**Visit to the national rehabilitation service: passive ankle-foot prosthesis with gait recording, and its bedside charger**

The service fits below-knee amputees in its own clinics. It is preparing a framework tender for 400 feet a year. Its wearers manage level floors but struggle on slopes and stairs. The therapists also have no record of how people walk once they leave the clinic.

The first lot is a right foot, 240 mm long, for an ordinary shoe with an 8 mm heel.

- The heaviest wearer weighs 110 kg. The peaks of a stride are 176 N m at the ankle and 1300 N on the foot.
- The ankle must move at least 20° toe-up and 15° toe-down from upright.
- It should last 3 million strides.
- Wearers range from 45 to 110 kg, and their weight changes. A clinic must be able to change the stiffness with hand tools and keep the rest of the foot.
- It must walk the same with an empty battery.
- The socket tube ends in the usual four-screw receiver. We supply the male pyramid for it: 16 mm square at its head, flanks leaning in by 14° to a 13 mm neck, on a dome of 28 mm radius. Its centre stands 80 mm ahead of the back of the heel.
- Height from the floor to the top of the pyramid: 180 mm at most, so that people with long stumps can be fitted.
- Mass: 1.3 kg at most with its cosmetic cover, without the charger.
- It records the ankle angle and the movement of foot and shank for 16 hours. At night it charges, and the record goes to the clinic over the home network. The charger runs from a 5 V USB-C supply.
- Many wearers have poor sight or weak hands, so connecting the charger must need neither.
- It is worn outdoors, in rain and sweat, from −15 to 50 °C. The electronics must be sealed to IP54.

The tender scores repair in the service's own workshops, so wearing parts and the battery must be replaceable there.

---

**The force behind the ankle**

The case that sizes everything is 176 N m at the ankle, with 1300 N on the foot. The ankle has to give this back at push-off with an empty battery, so a motor is out and a spring must do the work.

The first choice is between a one-piece springy foot and a real hinge. A one-piece laminated foot is light, but its stiffness is built in: a wearer who gains weight needs a whole new foot. It also has no axis at which to read an angle. I take a hinge 88 mm above the floor, straight under the pyramid, with a separate spring.

A steel coil spring between rear arms on the leg and the heel is the obvious one. With its lower end fixed in the heel, its lever at the peak of the stride is about 46 mm, so it carries 176 / 0.046 = 3.8 kN and must yield about 15 mm. With 8 mm wire on a 28 mm mean diameter it needs about 7.3 working coils, but their inner side bears some 780 MPa of shear, too much for 3 million strides. With 10 mm wire on 35 mm that falls to 500 MPa, but 9.1 coils and two end loops of 25 mm are 141 mm long. Only 110 mm lie between the arms' pin and the sole plate.

A flat blade uses the length of the foot instead. Mine is 160 mm long and lies under the ankle. Stood upright, it would take 160 of the 180 mm of height by itself. A link 55.7 mm long joins the leg's rear arms to the blade's free end. As the shin leans forward, the arms rise and the link bends the blade up.

The lever from ankle to link is 50.7 mm upright and falls to 41 mm at full toe-up. A longer one would lower the forces, but the cover over the arms already ends about 67 mm behind the ankle, and the heel ends at 80.

**A blade that can be changed**

The blade's front is clamped to a fitting that rocks on a 10 mm pin. Its top bears on a round acetal shoe, 71.5 mm behind that pin, which turns in a bridge of the foot structure. A rigid front clamp would put a large bending moment at the screw holes; the pin keeps it small there.

At the peak of the stride, about 17.5° toe-up, the link's lever is 43 mm, so it pulls with 176 / 0.043 = 4.1 kN. At the shoe, 4.1 kN at 69 mm gives 283 N m. The section is 36 by 9 mm, so the stress is 283,000 / 486 = 580 MPa. The blade tapers to 6 mm at both ends, and where the rear taper ends the stress is still about 560 MPa, so most of its length works. The shoe carries about 8.1 kN on 16 by 36 mm, or 14 MPa.

Six blades, 6.5 to 9 mm thick at the shoe, cover 45 to 110 kg. The 9 mm one, for 110 kg, is the one worked out here. A foam bumper between blade and sole plate holds the blade against the shoe, fitted 1 mm squeezed, and softens heel strike. A thinner blade takes a thicker, softer bumper, because the shoe stays where it is.

To change the blade, the workshop takes off the shell and sole plate, draws the lower link pin, undoes two screws at the nose and slides the blade out to the rear. If the bumper sat on the sole plate, the clinic would have to glue in a new one with each blade. So each blade comes with its bumper already bonded to its underside; whether that bond stands the bending is to be tested.

The blade and the sole plate are my weak point. Phenolic laminate can simply be cut to shape, but it takes some 100 to 150 MPa in bending, so it can't carry a wearer. The blade is of unidirectional S-glass at 47 GPa, which breaks at some 1,300 MPa. The sole plate is of carbon laminate: 1300 N where its heel turns up, 99 mm behind its seat, makes about 330 MPa in its 55 by 6.5 mm section, and at 70 GPa such a laminate breaks at some 700 MPa. I buy both from a laminator, cured on a form, trimmed and drilled.

**Hinges, stops and pyramid**

Foot structure, leg structure and link are aluminium 7075-T6. At 400 a year I mill them from solid and anodise them, which needs no casting tools. The leg's two 8.8 mm plates hang between the foot's cheeks. The pockets have round corners, so that ordinary end mills reach them.

The ankle turns on a 16 mm pin, the link on two of 12 mm, all in hardened stainless 420. They run in flanged bushes with a PTFE fabric liner, which need no grease and can be drawn out and replaced. The ankle's bear most: 4.1 + 1.3 = 5.4 kN on two lengths of 8.8 mm that the leg's plates back, or 19 MPa; the liner takes 50 pulsing. An M4 screw and cap draw each pin's shoulder against the far cheek, while a hexagon key holds the plain end.

A tang under the leg's hub ends the travel at 22° toe-up and 17° toe-down. NBR pads meet it first, then it lands on metal ledges. I expect the ledge at about 208 N m toe-up, so a stumble beyond that loads the ledge and not the blade.

The pyramid can't be part of the aluminium leg. If its 13 mm neck took all of 176 N m, it would bear 176,000 / 366 = 480 MPa, far too much for aluminium over millions of strides. I turn and mill it from stainless 420, harden it, and bolt it down from below with an M10 screw. At 50 N m that gives about 50 / (0.2 × 0.01) = 25 kN.

**A day's record across a moving joint**

One inertial sensor sits on the foot and one on the leg. A magnet in the tang swings past an angle chip on the foot. A flat lead of four wires crosses behind the ankle pin in a slack loop, with a moulded grommet at each end that seals it and takes the pull.

The main board and cell sit in a PA12 case in the nose of the housing, where plastic lets the radio through. The case opens to the front under a snap lid. Case, lid and sensor hood are sintered, which forms the catches of case and lid without tools. Sponge gaskets seal them.

A socket would need sight and a steady hand. I use a magnetic contact with a pin in a ring, facing down under the nose, so the round head of the charger's lead mates at any angle. The charger has its USB-C inlet and its outlet at opposite ends of one board, both in the seam between base and lid.

The ABS housing is moulded as cap and skirt, because the skirt tucks in under the cap's shoulder and must leave its mould the other way. The soft shell is moulded TPU, stretched over toe and heel of the sole plate, with five drain holes.

**Order of building**

Pads, shoe and nose fitting go into the foot structure first. The blade, with its bumper bonded on and its end fitting bonded and screwed on, slides in from the rear. Then come the sensor board and hood, and the leg with pyramid and link, which is pinned at the ankle and the blade. The electronics case follows from the front, then the cover, the sole plate and the shell. For a cell change receiver, shell, cover and lid come off, then the board and its sponge.

**What holds and what does not**

- 176 N m and 1300 N: to be tested. For a single peak the blade has 1,300 / 580 = 2.2 times the strength it needs, and the sole plate 700 / 330 = 2.1 times. Until both are tested, no foot goes to a wearer.
- Travel: hinge and ledges allow 22° and 17°, for 20° and 15°; that the cured blade bends so far is to be tested. But 176 N m takes it only to 17.5° toe-up. The buyer must say whether walking has to reach 20°; that would need a softer blade.
- 3 million strides: missed by the blade on paper; pyramid neck and sensor lead are to be tested. Glass laminate loses about a tenth of its strength with each tenfold of strides, which leaves the blade 1,300 × (1 − 0.65) = 455 MPa against 580. Before release it needs a laminate proven at 580 MPa, or a shape that works at less.
- 45 to 110 kg, changed with hand tools: the change is met, since blade and bumper come out as one piece; the bumper's bond is to be tested. The range is missed below 100 kg, where the five softer blades and their bumpers are still to be detailed and tested.
- Same walk with an empty battery: met, since nothing is driven.
- Pyramid: met in shape, 16 mm head, 14° flanks, 13 mm neck and a dome of 28 mm radius, 80.5 mm ahead of the heel.
- Height: met, 162 of 180 mm.
- Length and shoe: met, 240 mm and an 8 mm heel rise.
- Mass: I budgeted 1.0 kg. My estimates for leg, link, blade, foot and shell add up to 366 + 82 + 163 + 409 + 156 = 1,176 g, with 78 g for the glass blade and 86 g for the carbon sole plate. That is over my budget but under 1.3 kg; to be weighed.
- 16 hours: met at room temperature, 0.4 Ah / 15 mA = 27 h; at −15 °C to be tested.
- Night charging and easy connection: 0.4 Ah / 0.25 A = 1.6 h plus the taper fits in a night; the head mates at any angle; to be tried with wearers.
- Data to the clinic: the charger has the radio for it; to be tested.
- IP54, and rubber and foam in the cold: to be tested.
- Sweat and 50 °C: not shown. Pressed bushes leave a lasting stress in the 7075-T6 of leg and link, which can crack it in salt; work that stress out, or change the temper to T73. Cell, bonds and plastics are to be tested at 50 °C.
- Repair: met for pins, blade, shoe and cell; stop pads must be prised off and glued anew. The bushes need a puller, and those in the link stand only 0.6 mm apart, so drawing them is to be tested; failing that, the link must be stocked with its bushes in.
- 400 a year: about 8 a week, by milling, turning and sintering; machine hours and the laminator's capacity are to be worked out, and the moulds are not costed.

**Not yet in the model below**

- The five softer blades with their bumpers: the thickness and foam of each bumper have to be worked out for a shoe that stays where it is. This holds up delivery to the clinics, but not the first test feet.

design.py (build123d, millimetres) builds the pieces and their assembly, and ends with product, the parts list, where each made piece names the folder of its shop programs. Its other words: bodies: what moves as one, the first standing still; joins: how the copies of a body hold; joints: a tree, each at 0 in the pose drawn; holds_by: the pair that keeps a setting, or hand, or load; stops: copies that meet at the end of a range; loops: pins that close a linkage; cables: drawn only; order: each copy with the way it comes from, and how far; show: about six seconds of the product at work; stands: false if it is held, hung or bolted down; mounted: what a wall, door or bench holds; beside: lies by the product; flexes: a piece that bends as the hinge; bends: pressed aside as the other moves; part_of: the larger machine; carries: the load of its use; yearly: how many are made in a year; spec: the ratings, loads, sizes and flows of such a product. Part 1 of 2:

FILE: design.py
"""Passive ankle-foot prosthesis with gait sensors (right foot, size 24) and its charger.

The leg structure rocks on the ankle pin. Its rear arms lift a link, and the link bends a composite blade over a fulcrum
under the instep: the blade is the heel tendon. Nothing is driven; the electronics only log.
"""
import functools
import math
from bisect import bisect
from itertools import accumulate

from build123d import *


# ---- Axes. Leg pieces are drawn at their heights above the floor; foot pieces in the seat frame, about the ankle.
ANKLE_Z = 88
TOE_UP, TOE_DOWN = 22, 17  # 39 degrees in all
SEAT_TILT = 7  # blade and sole seat fall toward the toe
SEAT = Pos(0, 0, ANKLE_Z) * Rot(0, SEAT_TILT, 0)
UPPER_PIN = (-53, 125)  # x, z
LOWER_PIN, FRONT_PIN = (-47, -24.5), (100, -57.5)  # at the blade's two ends, in the seat frame
LOWER_AT = (SEAT * Pos(LOWER_PIN[0], 0, LOWER_PIN[1])).position
LINK_LENGTH = round(math.dist(UPPER_PIN, (LOWER_AT.X, LOWER_AT.Z)), 2)

# ---- Standard parts
PITCH = {2: 0.4, 4: 0.7, 5: 0.8, 6: 1, 10: 1.5}
CLEAR = {2: 2.4, 4: 4.5, 5: 5.5, 6: 6.6, 10: 10.5}
COUNTERSINK = 2.24  # ISO 10642: across the head, by the thread's diameter
WASHER = (10.5, 18, 1.6)  # ISO 7092 M10: bore, outside, thickness
# ISO 3547 flanged bushes: bore, outside, length, flange. In the heaviest stride they bear 19, 16 and 17 MPa; their fabric liners take 50 of pulsing load.
ANKLE_BUSH, LINK_BUSH, BLADE_BUSH = (16, 18, 12, 24), (12, 14, 12, 20), (10, 12, 12, 18)
BUSH_FLANGE, BUSH_PRESS = 1, 0.045
BUSH_ROOT, BUSH_LEAD = 1, 1  # the ISO 3547 radius under the flange, and the seat's chamfer that clears it
PLAY, END_PLAY, LEAD = 0.03, 0.1, 0.4  # on a pin's diameter; beside each flange; lead-in of bores

# ---- Pyramid: the male adapter for a four-screw prosthetic receiver
DOME_D, DOME_R, DOME_LAND = 39, 28, 0.4
DOME_CENTRE = DOME_LAND - math.sqrt(DOME_R ** 2 - (DOME_D / 2) ** 2)
PYRAMID_TOP, NECK, FLANK, PYRAMID_EDGE = 17.5, 13, 14, 1
ROOT_R, ROOT_Z = 3.2, 6.6  # the flanks run out into the dome
CORNER_LAND = 1.2  # the turned stem breaks the four corners
GROOVE_R, GROOVE_W, GROOVE_Z, GROOVE_END_D, GROOVE_END_Z = 13, 1, 4.3, 1.5, 3.4  # 1 wide and clear of the head
GROOVES = (0, 180)  # each runs a quarter turn from here
# It stands on three pads, one at the rear and two at the front, under a class 10.9 screw that stands toward the heel. 50 N m give 20 to 32 kN, and 17.5 at
# the least once it has settled: then the rear pad lifts at 240 N m toe-up, the front ones at 190 toe-down, and it slips at 45 N m of twist.
# At 32 kN the spigot's root bears 440 MPa and swings by 210 in a stride, which is less than the neck does.
RIM_L, SPIGOT_D, SPIGOT_L, SPIGOT_PLAY, SPIGOT_ROOT, SPIGOT_EDGE = 3, 22, 10, 0.1, 4, 0.6  # under the dome's base
PYRAMID_SCREW, PYRAMID_THREAD = (-3, 0), 11.7
DOWEL_D, DOWEL_L, DOWEL_AT, DOWEL_OUT, DOWEL_HOLE = 3, 8, (2, 7.5), 3, 3.3  # under the spigot; it squares the pyramid while the screw is tightened

# ---- Link
LINK_W, LINK_R, LINK_BEVEL = 18, 10.5, (3, 30)  # bevel: deep from the face of the eyes, degrees
LINK_EYE_W, LINK_EYE_END = 22.6, 10.5  # the eyes are wider than the shank, so far from each pin
LINK_BACK = [(-69.2, -27, -60)]  # circles x, z, r about the upper pin; r < 0 is hollow
LINK_FRONT = [(-12, -36, 24), (26.5, -18, -17)]

# ---- Pins. A screw draws each one's shoulder against the far cheek, while a key in the hollow plain end holds it.
PIN_STEP, PIN_SUNK, PIN_THREAD, PIN_SOLID = 2, 0.3, 11.5, 15  # on the diameter; its end under the cap; the tapped end is solid so far
ANKLE_KEY, LINK_KEY, BLADE_KEY, SOCKET_PLAY, SOCKET_DEPTH = 10, 6, 5, 0.1, 6  # sockets for ISO 2936 hexagon keys
PIN_CAP, ANKLE_CAP, ANKLE_CAP_BOSS, CAP_EDGE = (13, 2.5), (18, 1.5), (8, 1.5), 0.8  # diameter and thickness; the boss sinks into the pin

# ---- Leg structure, under the cover
FORK_IN, FORK_OUT = 9.2, 18
EAR_IN = LINK_EYE_W / 2 + BUSH_FLANGE + END_PLAY
HUB_R, TANG_L, ARM_R, ARM_CHIN, POST_X, POST_ROOT = 13, 26, 10, (-51, 123.5), 6, 3.2
TANG_STEP_Z, TANG_TIP_OUT = 64, 14.7  # the tip is thinned to clear the round corners of the pocket in which it stops
POST_FRONT, POST_REAR = (POST_X + 6, 104, -6), (-29, 91, -16)
BRIDGE_Z, FLANGE_Z, ARM_TOP_X, HEAD_ROOM_X, HEAD_ROOM_R = 132, 137, -52, -37, 8.5
TAIL_HOLLOW_X, ARM_WINDOW = -23, [(-31, 119, 3.5), (-20, 116, 3.5), (-20, 124.5, 3.5)]  # circles x, z, r
FLANGE_REAR, FLANGE_NOSE, FLANGE_HALF, FLANGE_NOSE_R = -42, 23.5, 23.5, 12
SPIGOT_MOUTH, SPIGOT_FLOOR, SPIGOT_CORNER = SPIGOT_ROOT, 134.2, 1  # the mouth's chamfer clears the spigot's root; the bore is filled with barrier paste
SEAT_RELIEFS, SEAT_RELIEF, RIM_GAP = [(-12, 8), (16, 25)], 0.3, 1  # from x to x: they leave the pyramid three pads
SCREW_SEAT_Z, SCREW_SEAT_REAR = 120.5, -14  # a block between the plates takes the pyramid's screw
MAGNET, MAGNET_AT, MAGNET_FLOOR = (4, 6), (-1, ANKLE_Z - 14.5), FORK_IN + 1  # in the left tang; it swings past the angle chip
COVER_SCREWS, COVER_HOLE = [(x, y) for x in (-39, -29) for y in (-20.5, 20.5)], 2.5  # behind the cheeks, where a driver reaches them on the built foot
COVER_POSTS = [(-16, -20), (-16, 20)]  # cored like its bosses, they only stand on the flange
# its deck shows between the arms of the cover
DECK_Z, DECK_REAR, DECK_HALF, DECK_R, DECK_BLEND = 144.5, -48, 11.8, 20.3, 3.5
RAIL_W, RAIL_H, RAIL_EDGE, RAIL_END = 2, 1.5, 1, -20
PYRAMID_SEAT_Z = DECK_Z - RIM_L
TAIL_ROOT, SEAT_BLEND = 1, 30  # the deck's tail stands on a round root, and under the cover the pyramid's seat runs out into it on a long blend

# ---- Foot structure: but for its lugs
LUG_R, CHEEK_OUT, CHEEK_EDGE = 12, 24, 0.8
CHEEK_IN = FORK_OUT + BUSH_FLANGE + END_PLAY
SOLE_SEAT, SEAT_RUN_OUT, FLOOR_FROM, FLOOR_TO, FLOOR_T = -63, 8, 45, 78, 9.5  # the floor under the blade is the sole's seat
FLOOR_GROOVE, FLOOR_WEB = 9, 3
FLOOR_OVERRUN = 2  # the pocket over the floor runs so far into the nose's, which leaves no feather edge between them
SOLE_SCREWS = [(x, y) for x in (54, 71) for y in (-11, 11)]  # 2.6 diameters or more from the laminate's edge
# Under the blade the cheeks thicken to 8.9 round the front pin: 27 MPa net and 130 at the bore in the heaviest stride.
NOSE_R, NOSE_LONG, NOSE_HALF, NOSE_SHELF, CHIN_HOLLOW = 9, 2, 14, -50.5, (85, SOLE_SEAT - 20, -20)
NOSE_IN = NOSE_HALF + BUSH_FLANGE + END_PLAY
CHEEK_WINDOW = [(53, -45, 4.2), (66, -45.5, 4.2), (52.5, -42, 4.2)]  # circles x, z, r
WEB_TOP, WEB_BOTTOM, WEB_OUT, POCKET_R = -14.5, -26, 22.5, 4.2
PAD_T, PAD_H, PAD_SQUEEZE = 4.7, 8, 0.7  # the tang meets the pad 2 degrees before the end of its range, where it lands on the ledge under it
PAD_LEDGE, PAD_FACE = HUB_R, HUB_R - PAD_SQUEEZE
PAD_WALL = PAD_FACE + PAD_T
INSTEP_HOLLOW, BRIDGE_FRONT, BRIDGE_ROOM = (40, -4, -20), 41, 3.5  # the bridge over the blade carries the fulcrum, and ends so far over its axis
SENSOR_THREAD = 6.5

# ---- Blade, fulcrum and end fittings
# The blade rocks on a pin at its front and on a shoe at its middle. It is thickest at the shoe and tapers both ways, so that all of it works.
# The wearer's weight chooses its category: 45 to 60 kg take 2, and each 10 kg more the next; a softer, thicker bumper goes with each thinner blade.
# In category 7 (110 kg, 47 GPa) the ankle takes 56 N m at 5 degrees toe-up and 176 at 17.5: 4.2 kN in the link, 8 kN on the shoe (14 MPa), 570 MPa
# of bending and 28 of shear in the blade. The ledge ends the travel at 208 N m, 710 and 35 MPa, and takes whatever a stumble adds; each blade is
# proved to 230 N m. Toe-down the blade sinks into the bumper: 28 N m at 7 degrees, and 74 at the stop, where the bumper bears 2 MPa and 44 %.
BLADE_ROOTS, CATEGORY = {2: 6.5, 3: 7, 4: 7.5, 5: 8, 6: 8.5, 7: 9}, 7
BLADE_W, BLADE_ROOT_T, BLADE_TIP_T = 2 * FORK_OUT, BLADE_ROOTS[CATEGORY], 6
BLADE_UNDER, BLADE_END, BLADE_FRONT, FULCRUM_X, BLADE_FLAT, BLADE_TAPER = -48, -56, 104, 28.5, 7, (-11, 71)
BLADE_BEVEL = (4, 2)  # along and down: its front edge, under the shell's instep
BLADE_TOP = ([(BLADE_END, BLADE_TIP_T), (BLADE_TAPER[0], BLADE_TIP_T), (FULCRUM_X - BLADE_FLAT, BLADE_ROOT_T), (FULCRUM_X + BLADE_FLAT, BLADE_ROOT_T),
              (BLADE_TAPER[1], BLADE_TIP_T), (BLADE_FRONT - BLADE_BEVEL[0], BLADE_TIP_T)], [100, 25, 25, 100])  # corners (x, z) and their radii
# The shoe's flat lies over its axis, so that its ears still straddle the blade when that has sunk away on the toe-down stop
SHOE_D, SHOE_L, SHOE_FLAT, SHOE_PLAY, SHOE_EDGE, SHOE_NOTCH = 16, 2 * CHEEK_OUT - 0.4, 1, 0.1, 0.5, BLADE_W + 0.4
SHOE_AT = (FULCRUM_X, BLADE_UNDER + BLADE_ROOT_T - SHOE_FLAT)
BUMPER, BUMPER_X = (36, 34, 16), 25  # it is fitted 1 mm squeezed, and takes up wear
# The link's line passes between the two rows of screws at every angle, so nothing prises the clamp: a screw takes 2.1 kN at most, of 5.5 of preload.
EAR_R, FITTING_T, FITTING_FRONT, FITTING_EDGE = 11, 6, -28, 1.5  # the bevel keeps its ears off the shell's heel
NOSE_HEEL, NOSE_THREAD = 81.5, 7.5
FITTING_SCREWS, NOSE_SCREWS = [(x, y) for x in (-49, -35) for y in (-9, 9)], [(88.5, y) for y in (-7, 7)]
CLAMP_T, CLAMP_RIM, CLAMP_CORNER = 4, 7, 3  # the clamp plates reach so far round their screws
BLADE_OVER = BLADE_UNDER + BLADE_TIP_T

# ---- Sole plate. With 1300 N on heel or toe it bears 280 MPa; at 70 GPa the heel rises 5.5, and 2.7 are left under the clamp plate on the
# toe-down stop.
SOLE_T, HEEL_Z, BALL_AT, TOE_SPRING = 6.5, 11, (93, 1.15), 9
SOLE_PLAN = [(-53, 0, 17), (-20, -80, -60), (36, -13, 14), (78, -12, 19), (108, 12, 36), (132, 17, 14), (108, -24, 60), (36, 13, 14), (-20, 80, -60)]
TOE_SLIT = (96, 6, 4)  # from x, at y, wide

# ---- Foot shell
SHELL_WALL, RIM_ROUND, HEEL_RISE = 2.5, 2, 8
SHELL_STATIONS = [  # round the foot from the heel: x, y and z of the widest line, tuck at the sole, lean at the top
    (-80.5, 0, 31, 15, 24), (-73, -18, 30, 13, 22), (-54, -29.5, 29, 10, 15), (-25, -31, 29, 9, 5.5), (9, -30.5, 28, 8, 2.5),
    (43, -33, 24, 6, 7), (76, -39, 16, 5, 10), (104, -36, 13, 5, 10.5), (134.5, -22.5, 14, 7, 9), (154, -2, 15.5, 9, 11),
    (159.5, 18, 14, 11, 14), (150, 36, 13, 9, 13), (123, 44.5, 13, 8, 11), (86, 43.5, 16, 8, 10), (46, 34, 25, 7, 8),
    (9, 31, 30, 9, 3), (-25, 31, 29, 9, 5.5), (-54, 29.5, 29, 10, 15), (-73, 18, 30, 13, 22)]
SOLE_LINE = ([(-95, HEEL_RISE), (15, HEEL_RISE), (72, 0), (110, 0), (175, 11)], [200, 150, 150])
RIDGE_LINE = ([(-90, 78), (7, 102), (29.5, 68.5), (55, 61), (117, 32), (172, 30)], [11, 12, 100, 150])
FLANK_LINE = ([(-90, 78), (7, 102), (28, 66), (118, 26), (172, 25)], [11, 14, 150])
FLANK_Y, TOE_DRIFT = 27, 12
FACETS = [  # apex, fold and tip of the triangle beside the instep, and a point of the deck ahead of it
    [(32.5, -28, 64.5), (79, -38, 28.5), (101, -19, 35.5), (129, -25, 25)],
    [(33, 29, 64), (84, 42, 22), (109, 27, 32), (140, 38, 23.5)]]
FACETS_FROM = 31
MOUTH_REAR, MOUTH_HALF, MOUTH_ROUND = -70.1, 24.3, 32
NOTCH_AT, NOTCH_SLOPE, NOTCH_ROUND = (21, 80.4), 32, 7
HEEL_LEDGE, TOE_LEDGE, LEDGE_T, SOLE_PLAY = -66, 139, 2.5, 0.3  # pockets under them hold the sole plate
DRAINS, DRAIN_D = [(-54, 0), (-30, 0), (76, 0), (102, 0), (130, 6)], 5  # through the sole; their pins hold the last

# ---- Housing cover
COVER_WALL, COVER_LOW, COVER_HIGH, COVER_EDGE, COVER_ARM_EDGE, COVER_DRAFT = 2.2, 96, 150, 1, 1.2, 1
COVER_ROWS = [  # from the rear to the nose: x, y of the skirt; x, y, z of the shoulder; x, y of the bevel's top
    (-75, 22.5, -75, 23, 144.5, -75, 17.5), (-45, 26, -45, 27, 143, -45, 22), (-17, 27.5, -17, 31, 141.5, -15, 25),
    (3.5, 26.5, 5.5, 32, 139, 0, 23.5), (16, 24.5, 22.5, 28, 135, 11, 18), (23.5, 17, 32.5, 19, 133, 17.5, 10.5),
    (26.5, 0, 35.5, 0, 132, 19.5, 0)]
COVER_HEM = [(-68, 121), (-17, 107), (8, 102), (40, 99)]
COVER_CROWN = [(40, 145), (17, 145), (-13.5, 149), (-68, 149)]
COVER_SEAM = [(60, 124), (32.5, 132), (22.5, 134), (5.5, 138), (-17, 140.5), (-57, 142.5), (-60, 139), (-61.5, 110), (-90, 110)]  # under the shoulder
COVER_REAR, COVER_CORNER_R, COVER_REAR_BEVEL, COVER_BEVEL_Y = -66.5, 11, 5.5, (17.5, 26)
RECESS_R, RECESS_H, COVER_GAP = (20.8, 25.5), 5, 0.25
COVER_JOINT_X, COVER_JOINT = -16, (0.5, 0.3)  # the line across the bevel where the nose begins: wide, deep
COVER_BOSS_D, COVER_PILOT_D, COVER_PILOT_L, RING_WALL, RING_WALL_Z, RING_WALL_X = 4.4, 1.75, 9, 1.4, 142.5, -30
COVER_RIBS, COVER_RIB_T, COVER_RIB_Y = [(-27, 138.5), (-4, 136.5)], 1, 26.5  # x and lower end; they centre the skirt

# ---- Electronics
# The case opens to the front: cell, sponge sheet, board and lid lie one on the other, and the sockets face whoever plugs them.
CASE_BACK, CASE_HALF, CASE_FLOOR, CASE_TOP, CASE_WALL, CASE_CORNER, CASE_EDGE = 7, 17.3, 101, 131.8, 1.2, 1.4, 1.1
CELL, CELL_Y, CELL_Z = (8, 25, 25), 3.2, 117.8
GASKET_T, GASKET_SQUEEZED, LID_DEPTH = 2, 1.4, 4.6
CASE_RIM = CASE_BACK + CASE_WALL + CELL[0]
CELL_AT = (CASE_RIM - CELL[0] / 2, CELL_Y, CELL_Z)
CASE_SCREWS, CASE_BOSS_D, CASE_BOSS_H, CASE_PILOT = [(13.5, -19.7), (13.5, 19.7)], 5.2, 7.5, (1.7, 6)
CATCH_X, BARB, CATCH_ARM, CATCH_GAP = 10, (2.5, 0.7, 4), (1, 8), 0.2  # barb: long, high, wide; arm: thick, wide
# The charging contact is a pin in a ring, so that the lead's head mates at any angle. It faces down, between the leg's plates.
CONTACT, CONTACT_FLANGE, CONTACT_AT, CONTACT_POLES = (6, 2), (8, 2), (12.2, 0, CASE_FLOOR), (2, 4, 6)  # poles: pin, and the ring's two diameters
MAIN_BOARD = (31.2, 27.6, 0.8)
MAIN_BOARD_X, MAIN_BOARD_Z = CASE_RIM + GASKET_SQUEEZED, (CASE_FLOOR + CASE_TOP) / 2
PEGS, PEG_D, PEG_L, PEG_HOLE, PEG_POST = [(-13.4, y) for y in (-11.6, 11.6)], 1.8, 3.8, 2.1, 3.6  # on the case; they locate gasket, board and lid
LID_LEDGE = 1.5  # along the top and the far side; the sponge presses the board against it and against the posts round the pegs
MAIN_NOTCHES = [(-15.6, -1, 7.6, 16), (-0.5, -13.8, 5.5, 7)]  # middle and size, for the leads
GASKET_WINDOWS = [(-13.7, -1, 3.8, 16), (-0.5, -12, 7.4, 3.4)]  # they pass the plugs
CELL_GRIP = 2.5  # the sponge bears on so much of the cell's edge
CELL_WINDOW = (CELL_Y, CELL_Z - MAIN_BOARD_Z, CELL[1] - 2 * CELL_GRIP, CELL[2] - 2 * CELL_GRIP)
MAIN_PLUGS = {"cell": (-7.8, 4), "charge": (-7.8, -4.4), "sensor": (-0.5, -5.5)}
LAMP_Y, LIGHT_PIPE, LIGHT_PIPE_HEAD = -5.1, (1.5, 1.2), (2.4, 1.5)  # the charging lamp shines out under the nose
LIGHT_PIPE_AT = (MAIN_BOARD_X + 2, LAMP_Y, CASE_FLOOR)
SENSOR_BOARD, SENSOR_PLUG = (45, 17.4, 1), (-4.5, MAIN_PLUGS["sensor"][0])
SENSOR_SCREWS = [(-19.7, 0), (19.7, 0)]
HOOD_H, HOOD_END, HOOD_EAR_T, HOOD_GASKET, HOOD_GASKET_SQUEEZED = 3.4, 16.5, 2.2, (1.6, 1), 0.7  # gasket: wide, thick
TURRET_X, TURRET_H = -12.5, 6  # at the hood's rear, where the lead turns up
WIRE_D, PLUG_PITCH, PLUG_MOUTH = 0.7, 1.2, 2.4  # Pico-EZmate plugs; the mouth from the socket's middle
# A grommet is moulded on each end of the sensor lead. It snaps into a slot that passes the plug, seals it, and takes the pull.
LEAD_SLOT, LEAD_Z, GROMMET_GRIP, GROMMET_LIP, GROMMET_FLANGE, GROMMET_TAIL = (7.4, 2), 103.8, 0.15, 0.45, 1, 2.5

# ---- Charger
CHARGER_AT = (156, 131.5)
CHARGER_HALF, CHARGER_BOW, CHARGER_CORNER = 59.5, 180, 29
CHARGER_FOOT, CHARGER_SEAM, CHARGER_SHOULDER, CHARGER_TOP, CHARGER_BEVEL, CHARGER_EDGE = 2, 43, 51.5, 57, 12.5, 1.5
CHARGER_WALL, CHARGER_DRAFT, CHARGER_HEEL, SEAM_GAP, LIP_H, LIP_PLAY = 2.2, 2, 1.5, 0.3, 2.5, 0.2
CHARGER_FEET = [(x, y) for x in (-40, 40) for y in (-40, 40)]
CHARGER_SCREWS = [(x, y) for x in (-14, 14) for y in (-40, 40)]
USB = (8.94, 6.8, 3.16)  # USB type C receptacle: wide, deep, high
USB_MOUTH = CHARGER_HALF - 0.3
CHARGER_BOARD, CHARGER_TONGUE = (44, 102, 1.6), (12, 116)  # the tongue carries a socket at each end
CHARGER_BOARD_Z = CHARGER_SEAM - USB[2] / 2 - CHARGER_BOARD[2]
LEAD_PLUG, LEAD_TONGUE = (18, 12, 6.5), (6.65, 8.25, 2.4)  # the charging lead's USB type C plug
LEAD_HEAD, LEAD_GRIP, LEAD_HEAD_X = (8, 4), (20, 5.5), -12.5  # its round magnetic head, whose flat grip reaches out under the foot's nose
COIL_AT, COIL_R, CORD_D = (132, 228), (18, 29), 3  # it lies coiled behind the charger

LOW = (Align.CENTER, Align.CENTER, Align.MIN)
HIGH = (Align.CENTER, Align.CENTER, Align.MAX)


# ---------------------------------------------------------------- drawing aids

def belt(circles):
    """The outline that a belt takes round circles (x, y, r), anticlockwise; r < 0 bends it the other way, 0 is a corner."""
    runs = []
    for (ax, ay, ar), (bx, by, br) in zip(circles, [*circles[1:], circles[0]]):
        heading = math.atan2(by - ay, bx - ax) + math.asin((ar - br) / math.hypot(bx - ax, by - ay))
        right = Vector(math.sin(heading), -math.cos(heading))
        runs.append((Vector(ax, ay) + right * ar, Vector(bx, by) + right * br))
    edges = []
    for (a, b), (c, _) in zip(runs, [*runs[1:], runs[0]]):
        edges.append(Edge.make_line(a, b))
        if (c - b).length > 1e-6:
            edges.append(Edge.make_tangent_arc(b, b - a, c))
    return Face(Wire(edges))


def rounded_line(corners, radii):
    """A side view's line, its corners rounded in turn."""
    points, edges = [Vector(*c) for c in corners], []
    start = points[0]
    for a, b, c, r in zip(points, points[1:], points[2:], radii):
        come, go = (b - a).normalized(), (c - b).normalized()
        back = r * math.tan(math.radians(come.get_angle(go)) / 2)
        edges += [Edge.make_line(start, b - come * back), Edge.make_tangent_arc(b - come * back, come, b + go * back)]
        start = b + go * back
    return Wire([*edges, Edge.make_line(start, points[-1])])


def heights(line, shift=0.0):
    """Height against x along a side view's line, moved square to itself by shift."""
    wire = rounded_line(*line)
    spots = [wire.position_at(k / 400) + wire.tangent_at(k / 400).rotate(Axis.Z, 90) * shift for k in range(401)]
    xs = [p.X for p in spots]

    def height(x):
        k = min(max(bisect(xs, x), 1), 400)
        a, b = spots[k - 1], spots[k]
        return a.Y + (b.Y - a.Y) * (x - a.X) / (b.X - a.X)
    return height


def below(line, lift=0.0):
    """All that lies under a side view's line, across the whole foot."""
    wire = rounded_line(*line)
    a, b = wire.position_at(0), wire.position_at(1)
    face = Face(Wire([*wire.edges(), *Wire.make_polygon([b, (b.X, -40), (a.X, -40), a], close=False).edges()]))
    return Solid.extrude(Pos(0, 60, lift) * (Plane.XZ * face), (0, -120, 0))


def turned(points):
    """A round body through points (diameter, z)."""
    corners = [(0, 0, points[0][1]), *((d / 2, 0, z) for d, z in points), (0, 0, points[-1][1])]
    return Solid.revolve(Face(Wire.make_polygon(corners)), 360, Axis.Z)


def bore(d, depth, lead=LEAD):
    """A hole down from z = 0, with its lead-in."""
    return turned([(d + 2 * lead, 0), (d, -lead), (d, -depth)])


def tapped(d, depth):
    """A blind thread down from z = 0, and the drilled hole under it."""
    core, floor = d - PITCH[d], depth + 1.6 * PITCH[d]
    return turned([(d, 0), (d, -depth), (core, -depth), (core, -floor)])


def countersunk(d, depth):
    """A hole down from z = 0 for a countersunk screw."""
    return bore(CLEAR[d], depth, (COUNTERSINK * d - CLEAR[d]) / 2)


def pin_bore(d, half):
    """The seat of a pin through two cheeks, from z = half down; the far cheek takes its step."""
    return turned([(d + 2 * LEAD, half), (d, half - LEAD), (d, 0), (d - PIN_STEP, 0), (d - PIN_STEP, -half)])


def level_edges(body, *levels):
    return [edge for z in levels for edge in body.edges().filter_by_position(Axis.Z, z - 0.01, z + 0.01)]


def side_edges(body):
    """The outline's edges on both faces of a body that was drawn across the middle plane."""
    return body.edges().filter_by(lambda e: abs(e.center().Y) > 1)


def facing(x, y, z, way):
    """A place whose z points along y (way = 1) or against it (-1)."""
    return Pos(x, y, z) * Rot(-90 * way, 0, 0)


# ---------------------------------------------------------------- leg

def leg_outline():
    """Side of the leg structure. The flanks of the tang under the hub lie flat on the foot's ledges at the ends of travel."""
    half, slant = math.radians(TOE_UP + TOE_DOWN) / 2, math.radians(SEAT_TILT + (TOE_DOWN - TOE_UP) / 2)
    reach = TANG_L / math.cos(half)
    tang = (-reach * math.sin(slant), ANKLE_Z - reach * math.cos(slant), HUB_R - reach * math.sin(half))
    hub, root = (0, ANKLE_Z, HUB_R), POST_X + POST_ROOT
    return belt([tang, hub, POST_FRONT, (root, BRIDGE_Z - POST_ROOT, -POST_ROOT), (root + 1, BRIDGE_Z, 0), (root + 1, FLANGE_Z, 0),
                 (ARM_TOP_X, FLANGE_Z - 4, 4), (*UPPER_PIN, ARM_R), (*ARM_CHIN, ARM_R), POST_REAR, hub])


def flange_outline():
    rear, nose = (FLANGE_REAR + 3, FLANGE_HALF - 3), (FLANGE_NOSE - FLANGE_NOSE_R, FLANGE_HALF - FLANGE_NOSE_R)
    return belt([(rear[0], -rear[1], 3), (nose[0], -nose[1], FLANGE_NOSE_R), (*nose, FLANGE_NOSE_R), (*rear, 3)])


def deck_outline(gap=0.0, rear=DECK_REAR, blend=DECK_BLEND):
    with BuildSketch() as deck:
        Circle(DECK_R + gap)
        with Locations((rear / 2, 0)):
            Rectangle(-rear, 2 * (DECK_HALF + gap))
        fillet(deck.vertices().filter_by(lambda v: -DECK_R < v.X < 0), blend - gap)
    return deck.sketch


def tail_outline():
    """The deck behind the pyramid's rim."""
    with BuildSketch() as tail:
        Rectangle(-DECK_REAR, 2 * DECK_HALF, align=(Align.MAX, Align.CENTER))
        Circle(DOME_D / 2 + RIM_GAP, mode=Mode.SUBTRACT)
        fillet(tail.vertices().group_by(Axis.X)[-1], 0.5)
    return tail.sketch


def deck_body():
    """The pyramid's seat and the tail that rises behind it: rounded at the tail's root, then trimmed to the seat's outline."""
    with BuildPart() as deck:
        extrude(Plane.XY.offset(FLANGE_Z) * deck_outline(2 * TAIL_ROOT, DECK_REAR - 2 * TAIL_ROOT, SEAT_BLEND), PYRAMID_SEAT_Z - FLANGE_Z)
        extrude(Plane.XY.offset(PYRAMID_SEAT_Z) * tail_outline(), RIM_L)
        fillet(deck.edges(Select.LAST).group_by(Axis.Z)[0], TAIL_ROOT)
        extrude(Plane.XY.offset(FLANGE_Z) * deck_outline(blend=SEAT_BLEND), DECK_Z - FLANGE_Z, mode=Mode.INTERSECT)
    return deck.part


def slot_outline(end, half=EAR_IN):
    """Room between the arms, open to the rear."""
    r = HEAD_ROOM_R
    return belt([(-80, -half, 0), (end - r, r - half, r), (end - r, half - r, r), (-80, half, 0)])


def make_leg_structure():
    with BuildPart() as leg:
        extrude(Plane.XZ * leg_outline(), FORK_OUT, both=True)
        extrude(Plane.XY.offset(BRIDGE_Z) * flange_outline(), FLANGE_Z - BRIDGE_Z)
        add(deck_body())
        for start, end in SEAT_RELIEFS:
            with Locations(((start + end) / 2, 0, PYRAMID_SEAT_Z)):
                Box(end - start, 50, SEAT_RELIEF, align=HIGH, mode=Mode.SUBTRACT)
        with BuildSketch(Plane.YZ.offset(DECK_REAR)) as rails:
            with Locations(*[(side * (DECK_HALF - RAIL_W / 2), DECK_Z + RAIL_H / 2) for side in (-1, 1)]):
                Rectangle(RAIL_W, RAIL_H)
            fillet(rails.vertices().group_by(Axis.Y)[-1].filter_by(lambda v: abs(v.X) < DECK_HALF - 1), RAIL_EDGE)
        extrude(amount=RAIL_END - DECK_REAR)
        with Locations((0, 0, SCREW_SEAT_Z)):
            Box(200, 2 * FORK_IN, 100, align=HIGH, mode=Mode.SUBTRACT)
        extrude(Plane.XY.offset(BRIDGE_Z) * slot_outline(SCREW_SEAT_REAR), -100, mode=Mode.SUBTRACT)
        with Locations(*[(0, side * (TANG_TIP_OUT + 5), TANG_STEP_Z) for side in (-1, 1)]):
            Box(40, 10, 20, align=HIGH, mode=Mode.SUBTRACT)
        extrude(Plane.XY.offset(FLANGE_Z) * slot_outline(HEAD_ROOM_X), -10, mode=Mode.SUBTRACT)
        extrude(Plane.XY.offset(PYRAMID_SEAT_Z) * slot_outline(TAIL_HOLLOW_X, FORK_IN), -12, mode=Mode.SUBTRACT)
        extrude(Plane.XZ * belt(ARM_WINDOW), FORK_OUT, both=True, mode=Mode.SUBTRACT)
        with Locations(*[facing(0, side * FORK_OUT, ANKLE_Z, side) for side in (-1, 1)]):
            add(bore(ANKLE_BUSH[1], FORK_OUT, BUSH_LEAD), mode=Mode.SUBTRACT)
        with Locations(facing(UPPER_PIN[0], 0, UPPER_PIN[1], -1)):
            add(pin_bore(LINK_BUSH[0], FORK_OUT), mode=Mode.SUBTRACT)
        with Locations(facing(MAGNET_AT[0], FORK_OUT, MAGNET_AT[1], 1)):
            add(bore(MAGNET[0] + 0.1, FORK_OUT - MAGNET_FLOOR), mode=Mode.SUBTRACT)
        with Locations((0, 0, PYRAMID_SEAT_Z)):
            add(bore(SPIGOT_D, PYRAMID_SEAT_Z - SPIGOT_FLOOR, SPIGOT_MOUTH), mode=Mode.SUBTRACT)
        fillet(leg.edges(Select.LAST).group_by(Axis.Z)[0], SPIGOT_CORNER)
        with Locations((*PYRAMID_SCREW, SPIGOT_FLOOR)):
            Hole(CLEAR[10] / 2, SPIGOT_FLOOR - SCREW_SEAT_Z)
        with Locations((*DOWEL_AT, SPIGOT_FLOOR)):
            Hole(DOWEL_D / 2, DOWEL_L - DOWEL_OUT)
        with Locations(*[(x, y, BRIDGE_Z) for x, y in COVER_SCREWS + CASE_SCREWS]):
            Cylinder(COVER_HOLE / 2, FLANGE_Z - BRIDGE_Z, align=LOW, mode=Mode.SUBTRACT)
    return leg.part


def flank_at(z):
    """Half the pyramid's width at a height, on its straight flank."""
    lean = math.radians(FLANK)
    return NECK / 2 + ROOT_R - ROOT_R / math.cos(lean) + (z - ROOT_Z - ROOT_R) * math.tan(lean)


def flank_outline():
    """What one flank takes off the stem, from the side: top edge, flank and root."""
    edge_z, far, high = PYRAMID_TOP - PYRAMID_EDGE, DOME_D / 2, PYRAMID_TOP + 2
    edge_x = flank_at(edge_z) - PYRAMID_EDGE / math.cos(math.radians(FLANK))
    return belt([(edge_x - 1, PYRAMID_TOP, 0), (edge_x, edge_z, -PYRAMID_EDGE), (NECK / 2 + ROOT_R, ROOT_Z + ROOT_R, ROOT_R), (far, ROOT_Z, 0),
                 (far, high, 0), (edge_x - 1, high, 0)])


def pyramid_blank():
    """Half the section of the turned piece: spigot, rim, dome, and a stem through the pyramid's corners."""
    spigot, foot = (SPIGOT_D - SPIGOT_PLAY) / 2, DOME_CENTRE + DOME_R - 3
    stem = [(math.sqrt(2) * flank_at(z) - CORNER_LAND / 2, z) for z in (foot, PYRAMID_TOP)]
    with BuildSketch() as blank:
        with BuildLine():
            Polyline((0, DOME_CENTRE + DOME_R), (0, -SPIGOT_L), (spigot - SPIGOT_EDGE, -SPIGOT_L), (spigot, SPIGOT_EDGE - SPIGOT_L),
                     (spigot, -RIM_L), (DOME_D / 2, -RIM_L), (DOME_D / 2, DOME_LAND))
            RadiusArc((DOME_D / 2, DOME_LAND), (0, DOME_CENTRE + DOME_R), -DOME_R)
        make_face()
        fillet(blank.vertices().sort_by_distance((spigot, -RIM_L))[0], SPIGOT_ROOT)
        Polygon((0, foot), *stem, (0, PYRAMID_TOP), align=None)
        fillet(blank.vertices().filter_by(lambda v: v.X > 1 and foot < v.Y < PYRAMID_TOP - 1), ROOT_R)
    return blank.sketch


def make_pyramid():
    with BuildPart() as pyramid:
        revolve(Plane.XZ * pyramid_blank(), Axis.Z)
        for turn in range(0, 360, 90):
            extrude(Rot(0, 0, turn) * (Plane.XZ * flank_outline()), DOME_D / 2, both=True, mode=Mode.SUBTRACT)
        with BuildSketch(Plane.XY.offset(GROOVE_Z)):
            for start in GROOVES:
                SlotArc(Edge.make_circle(GROOVE_R, start_angle=start, end_angle=start + 90), GROOVE_W)
        extrude(amount=ROOT_Z - GROOVE_Z, mode=Mode.SUBTRACT)
        with Locations((0, 0, GROOVE_END_Z)), PolarLocations(GROOVE_R, 4):
            Cylinder(GROOVE_END_D / 2, ROOT_Z - GROOVE_END_Z, align=LOW, mode=Mode.SUBTRACT)
        with Locations(Pos(*PYRAMID_SCREW, -SPIGOT_L) * Rot(180, 0, 0)):
            add(tapped(10, PYRAMID_THREAD), mode=Mode.SUBTRACT)
        with Locations((*DOWEL_AT, -SPIGOT_L)):
            Cylinder(DOWEL_D / 2 + 0.1, DOWEL_HOLE, align=LOW, mode=Mode.SUBTRACT)
    return pyramid.part


@functools.cache
def cover_loft(wall):
    """Skirt and bevel of the cover, or of the room in it."""
    rings = []
    for half in ([Vector(r[0], r[1], COVER_LOW) for r in COVER_ROWS], [Vector(*r[2:5]) for r in COVER_ROWS], [Vector(*r[5:], COVER_HIGH) for r in COVER_ROWS]):
        rings.append([Vector(p.X, -p.Y, p.Z) for p in half] + half[-2::-1])
    run = [0, *accumulate((b - a).length for a, b in zip(rings[1], rings[1][1:]))]
    wires = []
    for ring, sink in zip(rings, (0, 0, 1.4 * wall)):
        line = Edge.make_spline(ring, parameters=run)
        inward = [Vector(-t.Y, t.X).normalized() for t in map(line.tangent_at, ring)]
        ring = [Vector(p.X + (n.X if 0 < k < len(ring) - 1 else 0) * wall, p.Y + n.Y * wall, p.Z - sink) for k, (p, n) in enumerate(zip(ring, inward))]
        wires.append(Wire([Edge.make_spline(ring, parameters=run), Edge.make_line(ring[-1], ring[0])]))
    return Solid.make_loft(wires, ruled=True)


def drafted(height):
    return height * math.tan(math.radians(COVER_DRAFT))


def cover_tail():
    """What the bevel round the rear of the arms takes away."""
    near, far = COVER_BEVEL_Y
    corner = (COVER_REAR + COVER_CORNER_R, COVER_CROWN[-1][1] - COVER_CORNER_R + 0.2)
    sections = []
    for y in (-far - 2, -near, near, far + 2):
        r = COVER_CORNER_R - COVER_REAR_BEVEL * (abs(y) - near) / (far - near)
        back = corner[0] - r - drafted(corner[1] - COVER_LOW)
        sections.append(Plane.XZ.offset(-y) * belt([(back, COVER_LOW, 0), (-30, COVER_LOW, 0), (-30, corner[1] + r + 6, 0), (*corner, r)]))
    with BuildPart() as tail:
        with Locations((-60, 0, 130)):
            Box(40, 2 * far + 3.8, 60)
        loft(sections, ruled=True, mode=Mode.SUBTRACT)
    return tail.part


def across(points, lift=0.0):
    """A side view's outline, drawn through the whole cover."""
    return Solid.extrude(Pos(0, 70, lift) * (Plane.XZ * Face(Wire.make_polygon(points))), (0, -140, 0))


def deck_opening(gap):
    """The opening round the deck."""
    levels = [(z, gap + 0.6 * drafted(z - FLANGE_Z)) for z in (COVER_HEM[0][1] - 6, COVER_HIGH + 1)]
    return Solid.make_loft([(Pos(0, 0, z) * deck_outline(wide, -80)).faces()[0].outer_wire() for z, wide in levels], ruled=True)


def under_cover():
    """What the leg structure needs of the walls that hang round the deck."""
    arm, top = ARM_R + COVER_GAP, FLANGE_Z + COVER_GAP
    side = belt([(UPPER_PIN[0] - arm - 2.5, 90, 0), (50, 90, 0), (50, RING_WALL_Z, 0), (RING_WALL_X, RING_WALL_Z, 0), (RING_WALL_X - 1, top, 0),
                 (ARM_TOP_X - 2, top, 0), (*UPPER_PIN, arm)])
    return Solid.extrude(Pos(0, 40, 0) * (Plane.XZ * side), (0, -80, 0))


def cover_joint():
    """The fine groove across each bevel."""
    wide, deep = COVER_JOINT
    with BuildPart() as joint:
        with Locations((COVER_JOINT_X, 0, COVER_ROWS[2][4] + COVER_EDGE)):
            Box(wide, 80, 10, align=LOW)
        add(cover_loft(deep), mode=Mode.SUBTRACT)
    return joint.part


@functools.cache
def cover_skin():
    with BuildPart() as skin:
        add(cover_loft(0))
        fillet(max(skin.edges(), key=lambda e: e.length), COVER_EDGE)
        add(across([*COVER_HEM, *COVER_CROWN]), mode=Mode.INTERSECT)
        add(cover_tail(), mode=Mode.SUBTRACT)
        with Locations((0, 0, DECK_Z)):
            Cone(*RECESS_R, RECESS_H, align=LOW, mode=Mode.SUBTRACT)
        add(deck_opening(COVER_GAP), mode=Mode.SUBTRACT)
        fillet(skin.edges(Select.LAST).filter_by(lambda e: e.center().X < RING_WALL_X and e.center().Z > BRIDGE_Z), COVER_ARM_EDGE)
        add(cover_joint(), mode=Mode.SUBTRACT)
    return skin.part


@functools.cache
def cover_room():
    with BuildPart() as walls:
        add(deck_opening(COVER_GAP + RING_WALL))
        with Locations((0, 0, DECK_Z - 1.2 * COVER_WALL)):
            Cone(*RECESS_R, RECESS_H, align=LOW)
        add(under_cover(), mode=Mode.SUBTRACT)
        with Locations(*[(x, y, FLANGE_Z) for x, y in COVER_SCREWS + COVER_POSTS]):
            Cone(COVER_BOSS_D / 2, COVER_BOSS_D / 2 + drafted(13), 13, align=LOW)
        for x, z in COVER_RIBS:
            with BuildSketch(Plane.XY.offset(z)):
                with Locations((x, -COVER_RIB_Y - 3), (x, COVER_RIB_Y + 3)):
                    Rectangle(COVER_RIB_T, 6)
            extrude(amount=COVER_HIGH - z, taper=-COVER_DRAFT)
    with BuildPart() as room:
        add(cover_loft(COVER_WALL))
        add(across([(-68, 90), (40, 90), *COVER_CROWN], -COVER_WALL - 0.2), mode=Mode.INTERSECT)
        add(Pos(COVER_WALL + 0.4, 0, -COVER_WALL) * cover_tail(), mode=Mode.SUBTRACT)
        add(walls.part, mode=Mode.SUBTRACT)
        with Locations(*[(x, y, FLANGE_Z) for x, y in COVER_SCREWS + COVER_POSTS]):
            Cone(COVER_PILOT_D / 2, COVER_PILOT_D / 2 - 0.1, COVER_PILOT_L, align=LOW)
    return room.part


def under_seam():
    return across([*COVER_SEAM, (COVER_SEAM[-1][0], 80), (COVER_SEAM[0][0], 80)])


def make_housing_cap():
    with BuildPart() as cap:
        add(cover_skin())
        add(under_seam() - cover_loft(COVER_WALL), mode=Mode.SUBTRACT)
        add(cover_room(), mode=Mode.SUBTRACT)
    return cap.part


def make_housing_skirt():
    """It tucks in under the shoulder, so it leaves its mould the other way from the cap."""
    with BuildPart() as skirt:
        add(cover_skin())
        add(under_seam(), mode=Mode.INTERSECT)
        add(cover_loft(COVER_WALL), mode=Mode.SUBTRACT)
    return skirt.part


# ---------------------------------------------------------------- link, blade and pins

def link_outline():
    return belt([(0, 0, LINK_R), *LINK_BACK, (0, -LINK_LENGTH, LINK_R), *LINK_FRONT])


def make_link():
    deep, angle = LINK_BEVEL
    with BuildPart() as link:
        extrude(Plane.XZ * link_outline(), LINK_EYE_W / 2 - deep, both=True)
        for face in link.faces().filter_by(Axis.Y):
            extrude(face, deep, taper=angle)
        with Locations(*[facing(0, side * LINK_W / 2, -LINK_LENGTH / 2, side) for side in (-1, 1)]):
            Box(40, LINK_LENGTH - 2 * LINK_EYE_END, deep, align=LOW, mode=Mode.SUBTRACT)
        with Locations(*[facing(0, side * LINK_EYE_W / 2, z, side) for side in (-1, 1) for z in (0, -LINK_LENGTH)]):
            add(bore(LINK_BUSH[1], LINK_EYE_W / 2, BUSH_LEAD), mode=Mode.SUBTRACT)
    return link.part


def blade_outline():
    (rear, *_, front), _ = BLADE_TOP
    ends = Wire.make_polygon([front, (BLADE_FRONT, BLADE_TIP_T - BLADE_BEVEL[1]), (BLADE_FRONT, 0), (BLADE_END, 0), rear], close=False)
    return Face(Wire([*rounded_line(*BLADE_TOP).edges(), *ends.edges()]))


def make_spring_blade():
    """Unidirectional S-glass prepreg with four cross plies under each clamp, cured on a form, then trimmed and drilled."""
    with BuildPart() as blade:
        extrude(Plane.XZ * blade_outline(), BLADE_W / 2, both=True)
        with Locations(*FITTING_SCREWS, *NOSE_SCREWS):
            Hole(CLEAR[5] / 2)
    return blade.part


def shoe_profile():
    return [(SHOE_D - SHOE_PLAY - 2 * edge, z) for edge, z in
            ((SHOE_EDGE, SHOE_L / 2), (0, SHOE_L / 2 - SHOE_EDGE), (0, SHOE_EDGE - SHOE_L / 2), (SHOE_EDGE, -SHOE_L / 2))]


def make_fulcrum_shoe():
    """It turns in the bridge as the blade bends, so that its flat lies full on the laminate; its notch straddles the blade, which keeps it in."""
    with BuildPart() as shoe:
        add(turned(shoe_profile()))
        with Locations((0, SHOE_D / 2 - SHOE_FLAT, 0)):
            Box(SHOE_D, SHOE_D, SHOE_NOTCH, mode=Mode.SUBTRACT)
    return shoe.part


def bumper_outline():
    with BuildSketch() as bumper:
        RectangleRounded(*BUMPER[:2], 3)
    return bumper.sketch


def make_blade_bumper():
    """It keeps the blade on its shoe and softens the heel strike."""
    with BuildPart() as bumper:
        extrude(bumper_outline(), BUMPER[2])
    return bumper.part


def fitting_outline():
    """Side of the end fitting: a clevis that stands on the blade's end, over the clamp plate."""
    return belt([(*LOWER_PIN, EAR_R), (BLADE_END + 1, BLADE_OVER + 2, 2), (FITTING_FRONT - 2, BLADE_OVER + 2, 2),
                 (FITTING_FRONT - 3, BLADE_OVER + FITTING_T - 2, 3)])


def make_blade_end_fitting():
    with BuildPart() as fitting:
        extrude(Plane.XZ * fitting_outline(), FORK_OUT, both=True)
        chamfer(side_edges(fitting), FITTING_EDGE)
        with Locations((LOWER_PIN[0], 0, BLADE_OVER + FITTING_T)):
            Box(50, 2 * EAR_IN, 40, align=LOW, mode=Mode.SUBTRACT)
        with Locations(facing(LOWER_PIN[0], 0, LOWER_PIN[1], -1)):
            add(pin_bore(LINK_BUSH[0], FORK_OUT), mode=Mode.SUBTRACT)
        with Locations(*[(x, y, BLADE_OVER) for x, y in FITTING_SCREWS]):
            Cylinder(2.5, FITTING_T, align=LOW, mode=Mode.SUBTRACT)  # M5
    return fitting.part


def nose_fitting_outline():
    return belt([(NOSE_HEEL + 1, BLADE_UNDER - 1, 1), (NOSE_HEEL + 3, FRONT_PIN[1] + 1, 3), (*FRONT_PIN, NOSE_R), (BLADE_FRONT, BLADE_UNDER - 1, 1)])

def make_blade_nose_fitting():
    """The blade's front bears down on it, right over the pin: 3.8 kN at each stride, of which the screws take none.
    It is of 6061, which the lasting stress round its bushes does not crack in sweat."""
    with BuildPart() as fitting:
        extrude(Plane.XZ * nose_fitting_outline(), NOSE_HALF, both=True)
        with Locations(*[facing(FRONT_PIN[0], side * NOSE_HALF, FRONT_PIN[1], side) for side in (-1, 1)]):
            add(bore(BLADE_BUSH[1], NOSE_HALF, BUSH_LEAD), mode=Mode.SUBTRACT)
        with Locations(*[(x, y, BLADE_UNDER) for x, y in NOSE_SCREWS]):
            add(tapped(5, NOSE_THREAD), mode=Mode.SUBTRACT)
    return fitting.part


def clamp_outline(screws):
    (x0, y0), (x1, y1) = min(screws), max(screws)
    with BuildSketch() as plate:
        with Locations(((x0 + x1) / 2, 0)):
            RectangleRounded(x1 - x0 + 2 * CLAMP_RIM, y1 - y0 + 2 * CLAMP_RIM, CLAMP_CORNER)
    return plate.sketch


def make_clamp_plate(screws):
    """It spreads the screws' pull over the laminate; its edge is broken where the blade bends away from it."""
    with BuildPart() as plate:
        extrude(clamp_outline(screws), CLAMP_T)
        chamfer(plate.edges().group_by(Axis.Z)[0], LEAD)
        with Locations(*[(x, y, CLAMP_T) for x, y in screws]):
            add(countersunk(5, CLAMP_T), mode=Mode.SUBTRACT)
    return plate.part


def make_end_clamp_plate():
    return make_clamp_plate(FITTING_SCREWS)


def make_nose_clamp_plate():
    return make_clamp_plate(NOSE_SCREWS)


def pin_profile(bush, inner, outer):
    """Diameter and z of a pin between cheeks from inner to outer, from its tapped end."""
    d, shoulder, end = bush[0] - PLAY, outer - inner - PIN_SUNK, 2 * outer - PIN_SUNK
    step = d - PIN_STEP
    return [(step - 0.8, 0), (step, -0.4), (step, -shoulder), (d - 0.6, -shoulder), (d, -shoulder - 0.3), (d, 0.4 - end), (d - 0.8, -end)]


def pin_sizes(name):
    """Profile, key, and the recess (diameter, depth) for a cap's boss."""
    return {"ankle": (pin_profile(ANKLE_BUSH, CHEEK_IN, CHEEK_OUT), ANKLE_KEY, (ANKLE_CAP_BOSS[0] + 0.5, ANKLE_CAP_BOSS[1])),
            "link": (pin_profile(LINK_BUSH, EAR_IN, FORK_OUT), LINK_KEY, None),
            "blade": (pin_profile(BLADE_BUSH, NOSE_IN, CHEEK_OUT), BLADE_KEY, None)}[name]


def make_pin(profile, key, recess):
    end = profile[-1][1]
    with BuildPart() as pin:
        add(turned(profile))
        add(tapped(4, PIN_THREAD), mode=Mode.SUBTRACT)
        if recess:
            Hole(recess[0] / 2, recess[1])
        with Locations((0, 0, -PIN_SOLID)):
            Cylinder(key / 2, -end, align=HIGH, mode=Mode.SUBTRACT)
        with BuildSketch(Plane.XY.offset(end)):
            RegularPolygon(key / 2 + SOCKET_PLAY / 2, 6, major_radius=False)
        extrude(amount=SOCKET_DEPTH, mode=Mode.SUBTRACT)
    return pin.part


def make_ankle_pin():
    return make_pin(*pin_sizes("ankle"))


def make_link_pin():
    return make_pin(*pin_sizes("link"))


def make_blade_pin():
    return make_pin(*pin_sizes("blade"))


def make_cap(size, boss=None):
    with BuildPart() as cap:
        Cylinder(size[0] / 2, size[1], align=HIGH)
        chamfer(cap.edges().sort_by(Axis.Z)[-1], CAP_EDGE)
        if boss:
            Cylinder(boss[0] / 2, size[1] + boss[1], align=HIGH)
        add(countersunk(4, 10), mode=Mode.SUBTRACT)
    return cap.part


def make_pin_cap():
    return make_cap(PIN_CAP)


def make_ankle_cap():
    return make_cap(ANKLE_CAP, ANKLE_CAP_BOSS)


# ---------------------------------------------------------------- foot

def cheek_outline():
    return belt([(0, 0, LUG_R), (3 - WEB_OUT, WEB_TOP, 3), (3 - WEB_OUT, WEB_BOTTOM, 3), (FLOOR_FROM + SEAT_RUN_OUT / 2, SOLE_SEAT + SEAT_RUN_OUT, SEAT_RUN_OUT),
                 CHIN_HOLLOW, (*FRONT_PIN, NOSE_R), (FRONT_PIN[0] + NOSE_LONG, FRONT_PIN[1], NOSE_R), INSTEP_HOLLOW])


def pocket_outline(start, end, half=CHEEK_IN):
    """A pocket between the cheeks."""
    r, y = POCKET_R, half - POCKET_R
    return belt([(start + r, -y, r), (end - r, -y, r), (end - r, y, r), (start + r, y, r)])


def make_foot_structure():
    """Two cheeks, tied by the web that backs the rear stop pad, the bridge over the blade and the floor under it."""
    rear, front, low, high = -40, 130, -70, 20  # clear of the piece
    with BuildPart() as foot:
        extrude(Plane.XZ * cheek_outline(), CHEEK_OUT, both=True)
        chamfer(side_edges(foot), CHEEK_EDGE)
        for bottom, top, *plan in [
                (WEB_TOP, high, rear, front), (WEB_TOP - PAD_H, high, -PAD_WALL, PAD_WALL), (low, high, -PAD_LEDGE, PAD_LEDGE),
                (low, WEB_BOTTOM, rear, PAD_WALL), (low, SHOE_AT[1] + BRIDGE_ROOM, rear, FLOOR_FROM), (NOSE_SHELF, high, BRIDGE_FRONT, front),
                (SOLE_SEAT + FLOOR_T, high, BRIDGE_FRONT, FLOOR_TO + FLOOR_OVERRUN), (low, high, FLOOR_TO, front, NOSE_IN),
                (SOLE_SEAT + FLOOR_WEB, high, BRIDGE_FRONT, front, FLOOR_GROOVE / 2)]:
            extrude(Plane.XY.offset(bottom) * pocket_outline(*plan), top - bottom, mode=Mode.SUBTRACT)
        extrude(Plane.XZ * belt(CHEEK_WINDOW), CHEEK_OUT, both=True, mode=Mode.SUBTRACT)
        for (x, z), bush in (((0, 0), ANKLE_BUSH), (FRONT_PIN, BLADE_BUSH)):
            with Locations(facing(x, 0, z, -1)):
                add(pin_bore(bush[0], CHEEK_OUT), mode=Mode.SUBTRACT)
        with Locations(facing(SHOE_AT[0], -CHEEK_OUT, SHOE_AT[1], -1)):
            add(bore(SHOE_D, 2 * CHEEK_OUT), mode=Mode.SUBTRACT)
        with Locations(*[(x, y, SOLE_SEAT) for x, y in SOLE_SCREWS]):
            Cylinder(3, FLOOR_T, align=LOW, mode=Mode.SUBTRACT)  # M6
        with Locations(*[(x, y, WEB_TOP) for x, y in SENSOR_SCREWS]):
            add(tapped(2, SENSOR_THREAD), mode=Mode.SUBTRACT)
    return foot.part


def pad_outline():
    y = CHEEK_IN - POCKET_R
    with BuildSketch() as pad:
        with Locations((PAD_T - 10, 0)):
            RectangleRounded(20, 2 * (y + POCKET_R) - 0.4, POCKET_R)
        split(bisect_by=Plane.YZ)
    return pad.sketch


def make_stop_pad():
    with BuildPart() as pad:
        extrude(pad_outline(), PAD_H)
    return pad.part


def sole_lines():
    """Underside and top of the sole plate: heel leaf, the flat under bumper and seat, ball and toe spring."""
    def flat(depth, *xs):
        return [(p.X, p.Z) for p in ((SEAT * Pos(x, 0, SOLE_SEAT - depth)).position for x in xs)]
    heel, bend, arch, crest, toe = -78, -58, -35, BUMPER_X - BUMPER[0] / 2 - 9, 159
    ball, low = BALL_AT
    tip = low + (toe - ball) * math.tan(math.radians(TOE_SPRING))
    return (([(heel, HEEL_Z + 7.5), (bend, HEEL_Z), (arch, HEEL_Z), *flat(SOLE_T, crest + 1, FLOOR_TO + 2), BALL_AT, (toe, tip)], [25, 60, 30, 20, 50]),
            ([(heel, HEEL_Z + 10.4), (bend, HEEL_Z + 3.5), (arch - 1.5, HEEL_Z + 4.2), *flat(0, crest, FLOOR_TO + 2.5), (ball + 3, low + 4.5), (toe, tip + 2.3)],
             [22, 55, 36, 26, 50]))


def sole_outline():
    x, y, wide = TOE_SLIT
    with BuildSketch() as sole:
        add(belt(SOLE_PLAN))
        with Locations((x + 40, y)):
            SlotOverall(80, wide, mode=Mode.SUBTRACT)
    return sole.sketch


def make_sole_plate():
    under, top = sole_lines()
    with BuildPart() as sole:
        extrude(sole_outline(), 40)
        add(below(top), mode=Mode.INTERSECT)
        add(below(under), mode=Mode.SUBTRACT)
        with Locations(*[SEAT * Pos(x, y, SOLE_SEAT) for x, y in SOLE_SCREWS]):
            Hole(CLEAR[6] / 2)
    return sole.part


def shell_side(wall):
    """The wall round the foot, lofted through rings from under the sole to above the instep."""
    sole = heights(SOLE_LINE)
    plan = [Vector(x, y) for x, y, *_ in SHELL_STATIONS]
    columns = []
    for k, (x, y, z, tuck, lean) in enumerate(SHELL_STATIONS):
        inward = (plan[(k + 1) % len(plan)] - plan[k - 1]).normalized().rotate(Axis.Z, 90)
        drop, tuck = z - sole(x + inward.X * tuck) - wall, tuck - wall / 2
        crest = 110 - 0.46 * (x + inward.X * (lean + wall))
        lower = [(tuck * (1 - math.cos(a)) / (1 - math.cos(1.2)), z - drop * math.sin(a) / math.sin(1.2)) for a in (1.2, 0.9, 0.6, 0.3, 0)]
        upper = [(lean * s ** 1.5, z + (crest - z) * s) for s in (0.1, 0.25, 0.45, 0.7, 1)]
        columns.append([plan[k] + inward * (inset + wall) + Vector(0, 0, h) for inset, h in [(tuck + 5, -8), *lower, *upper]])
    run = [0, *accumulate((b - a).length for a, b in zip(plan, plan[1:] + plan[:1]))]
    rings = [Edge.make_spline([*ring, ring[0]], [Vector(0, -(ring[1] - ring[0]).length / run[1])] * 2, parameters=run, scale=False) for ring in zip(*columns)]
    return Solid.make_loft([Wire([ring]) for ring in rings])


def toe_drift(x):
    """How far the ridge has run toward the big toe."""
    return TOE_DRIFT * (max(x - 40, 0) / 125) ** 2


def shell_top(wall):
    """All under the collar's rim and the crowned instep."""
    ridge, flank, path = heights(RIDGE_LINE, -wall), heights(FLANK_LINE, -wall), rounded_line(*RIDGE_LINE)
    sections = []
    for k in range(49):
        x = path.position_at(k / 48).X
        y, sag = toe_drift(x), 4 * (ridge(x) - flank(x))
        a, b = Vector(x, y - 2 * FLANK_Y, ridge(x) - sag), Vector(x, y + 2 * FLANK_Y, ridge(x) - sag)
        sides = Wire.make_polygon([b, (x, b.Y, -30), (x, a.Y, -30), a], close=False)
        sections.append(Wire([Edge.make_bezier(a, (x, y, ridge(x) + sag), b), *sides.edges()]))
    return Solid.make_loft(sections)


def shell_facet(points, wall):
    """What the triangle and the deck on one side of the instep take away."""
    apex, fold, tip, toe = map(Vector, points)
    with BuildPart() as cutter:
        with Locations((FACETS_FROM + 75, math.copysign(32, fold.Y), 42)):
            Box(150, 56, 64)
        for corner in (apex, toe):
            normal = (tip - fold).cross(corner - fold).normalized()
            normal *= math.copysign(1, normal.Z)
            split(bisect_by=Plane(fold - normal * wall, z_dir=normal))
    return cutter.part


@functools.cache
def shell_skin():
    with BuildPart() as skin:
        add(shell_side(0))
        add(shell_top(0), mode=Mode.INTERSECT)
        fillet(max(skin.edges(), key=lambda e: e.length), RIM_ROUND)
        add(below(SOLE_LINE), mode=Mode.SUBTRACT)
        add([shell_facet(points, 0) for points in FACETS], mode=Mode.SUBTRACT)
    return skin.part


@functools.cache
def shell_last():
    """The room in the shell with its mouth: the last on which it is moulded."""
    under, top = sole_lines()
    with BuildPart() as mouth:
        with BuildSketch(Plane.XY.offset(60)):
            with Locations((MOUTH_REAR + MOUTH_ROUND, 0)):
                Ellipse(MOUTH_ROUND, MOUTH_HALF)
                Rectangle(70, 2 * MOUTH_HALF, align=(Align.MIN, Align.CENTER))
        extrude(amount=70)
        with BuildSketch(Plane((NOTCH_AT[0], 0, NOTCH_AT[1]), (0, 1, 0), Vector(1, 0, 0).rotate(Axis.Y, -NOTCH_SLOPE))):
            RectangleRounded(2 * MOUTH_HALF + 1, 150, NOTCH_ROUND, align=(Align.CENTER, Align.MIN))
        extrude(amount=120, both=True, mode=Mode.INTERSECT)
    plate = Solid.extrude(belt([(x, y, r + SOLE_PLAY) for x, y, r in SOLE_PLAN]), (0, 0, 40))
    with BuildPart() as pads:  # under, round and over the heel and the toe of the sole plate
        add(below(top, LEDGE_T))
        add(plate & below(top, 0.2), mode=Mode.SUBTRACT)
        with Locations(((HEEL_LEDGE + TOE_LEDGE) / 2, 0, 0)):
            Box(TOE_LEDGE - HEEL_LEDGE, 130, 100, mode=Mode.SUBTRACT)
        add(below(under))
        with Locations((32, 0, 0)):
            Box(152, 130, 100, mode=Mode.SUBTRACT)
    with BuildPart() as last:
        add(shell_side(SHELL_WALL))
        add(shell_top(SHELL_WALL), mode=Mode.INTERSECT)
        add(below(SOLE_LINE, SHELL_WALL), mode=Mode.SUBTRACT)
        add([shell_facet(points, SHELL_WALL) for points in FACETS], mode=Mode.SUBTRACT)
        add(pads.part, mode=Mode.SUBTRACT)
        add(mouth.part)
    return last.part


def make_foot_shell():
    with BuildPart() as shell:
        add(shell_skin())
        add(shell_last(), mode=Mode.SUBTRACT)
        with Locations(*[(x, y, HEEL_RISE + 2 * SHELL_WALL) for x, y in DRAINS]):
            Cylinder(DRAIN_D / 2, 20, align=HIGH, mode=Mode.SUBTRACT)
    return shell.part
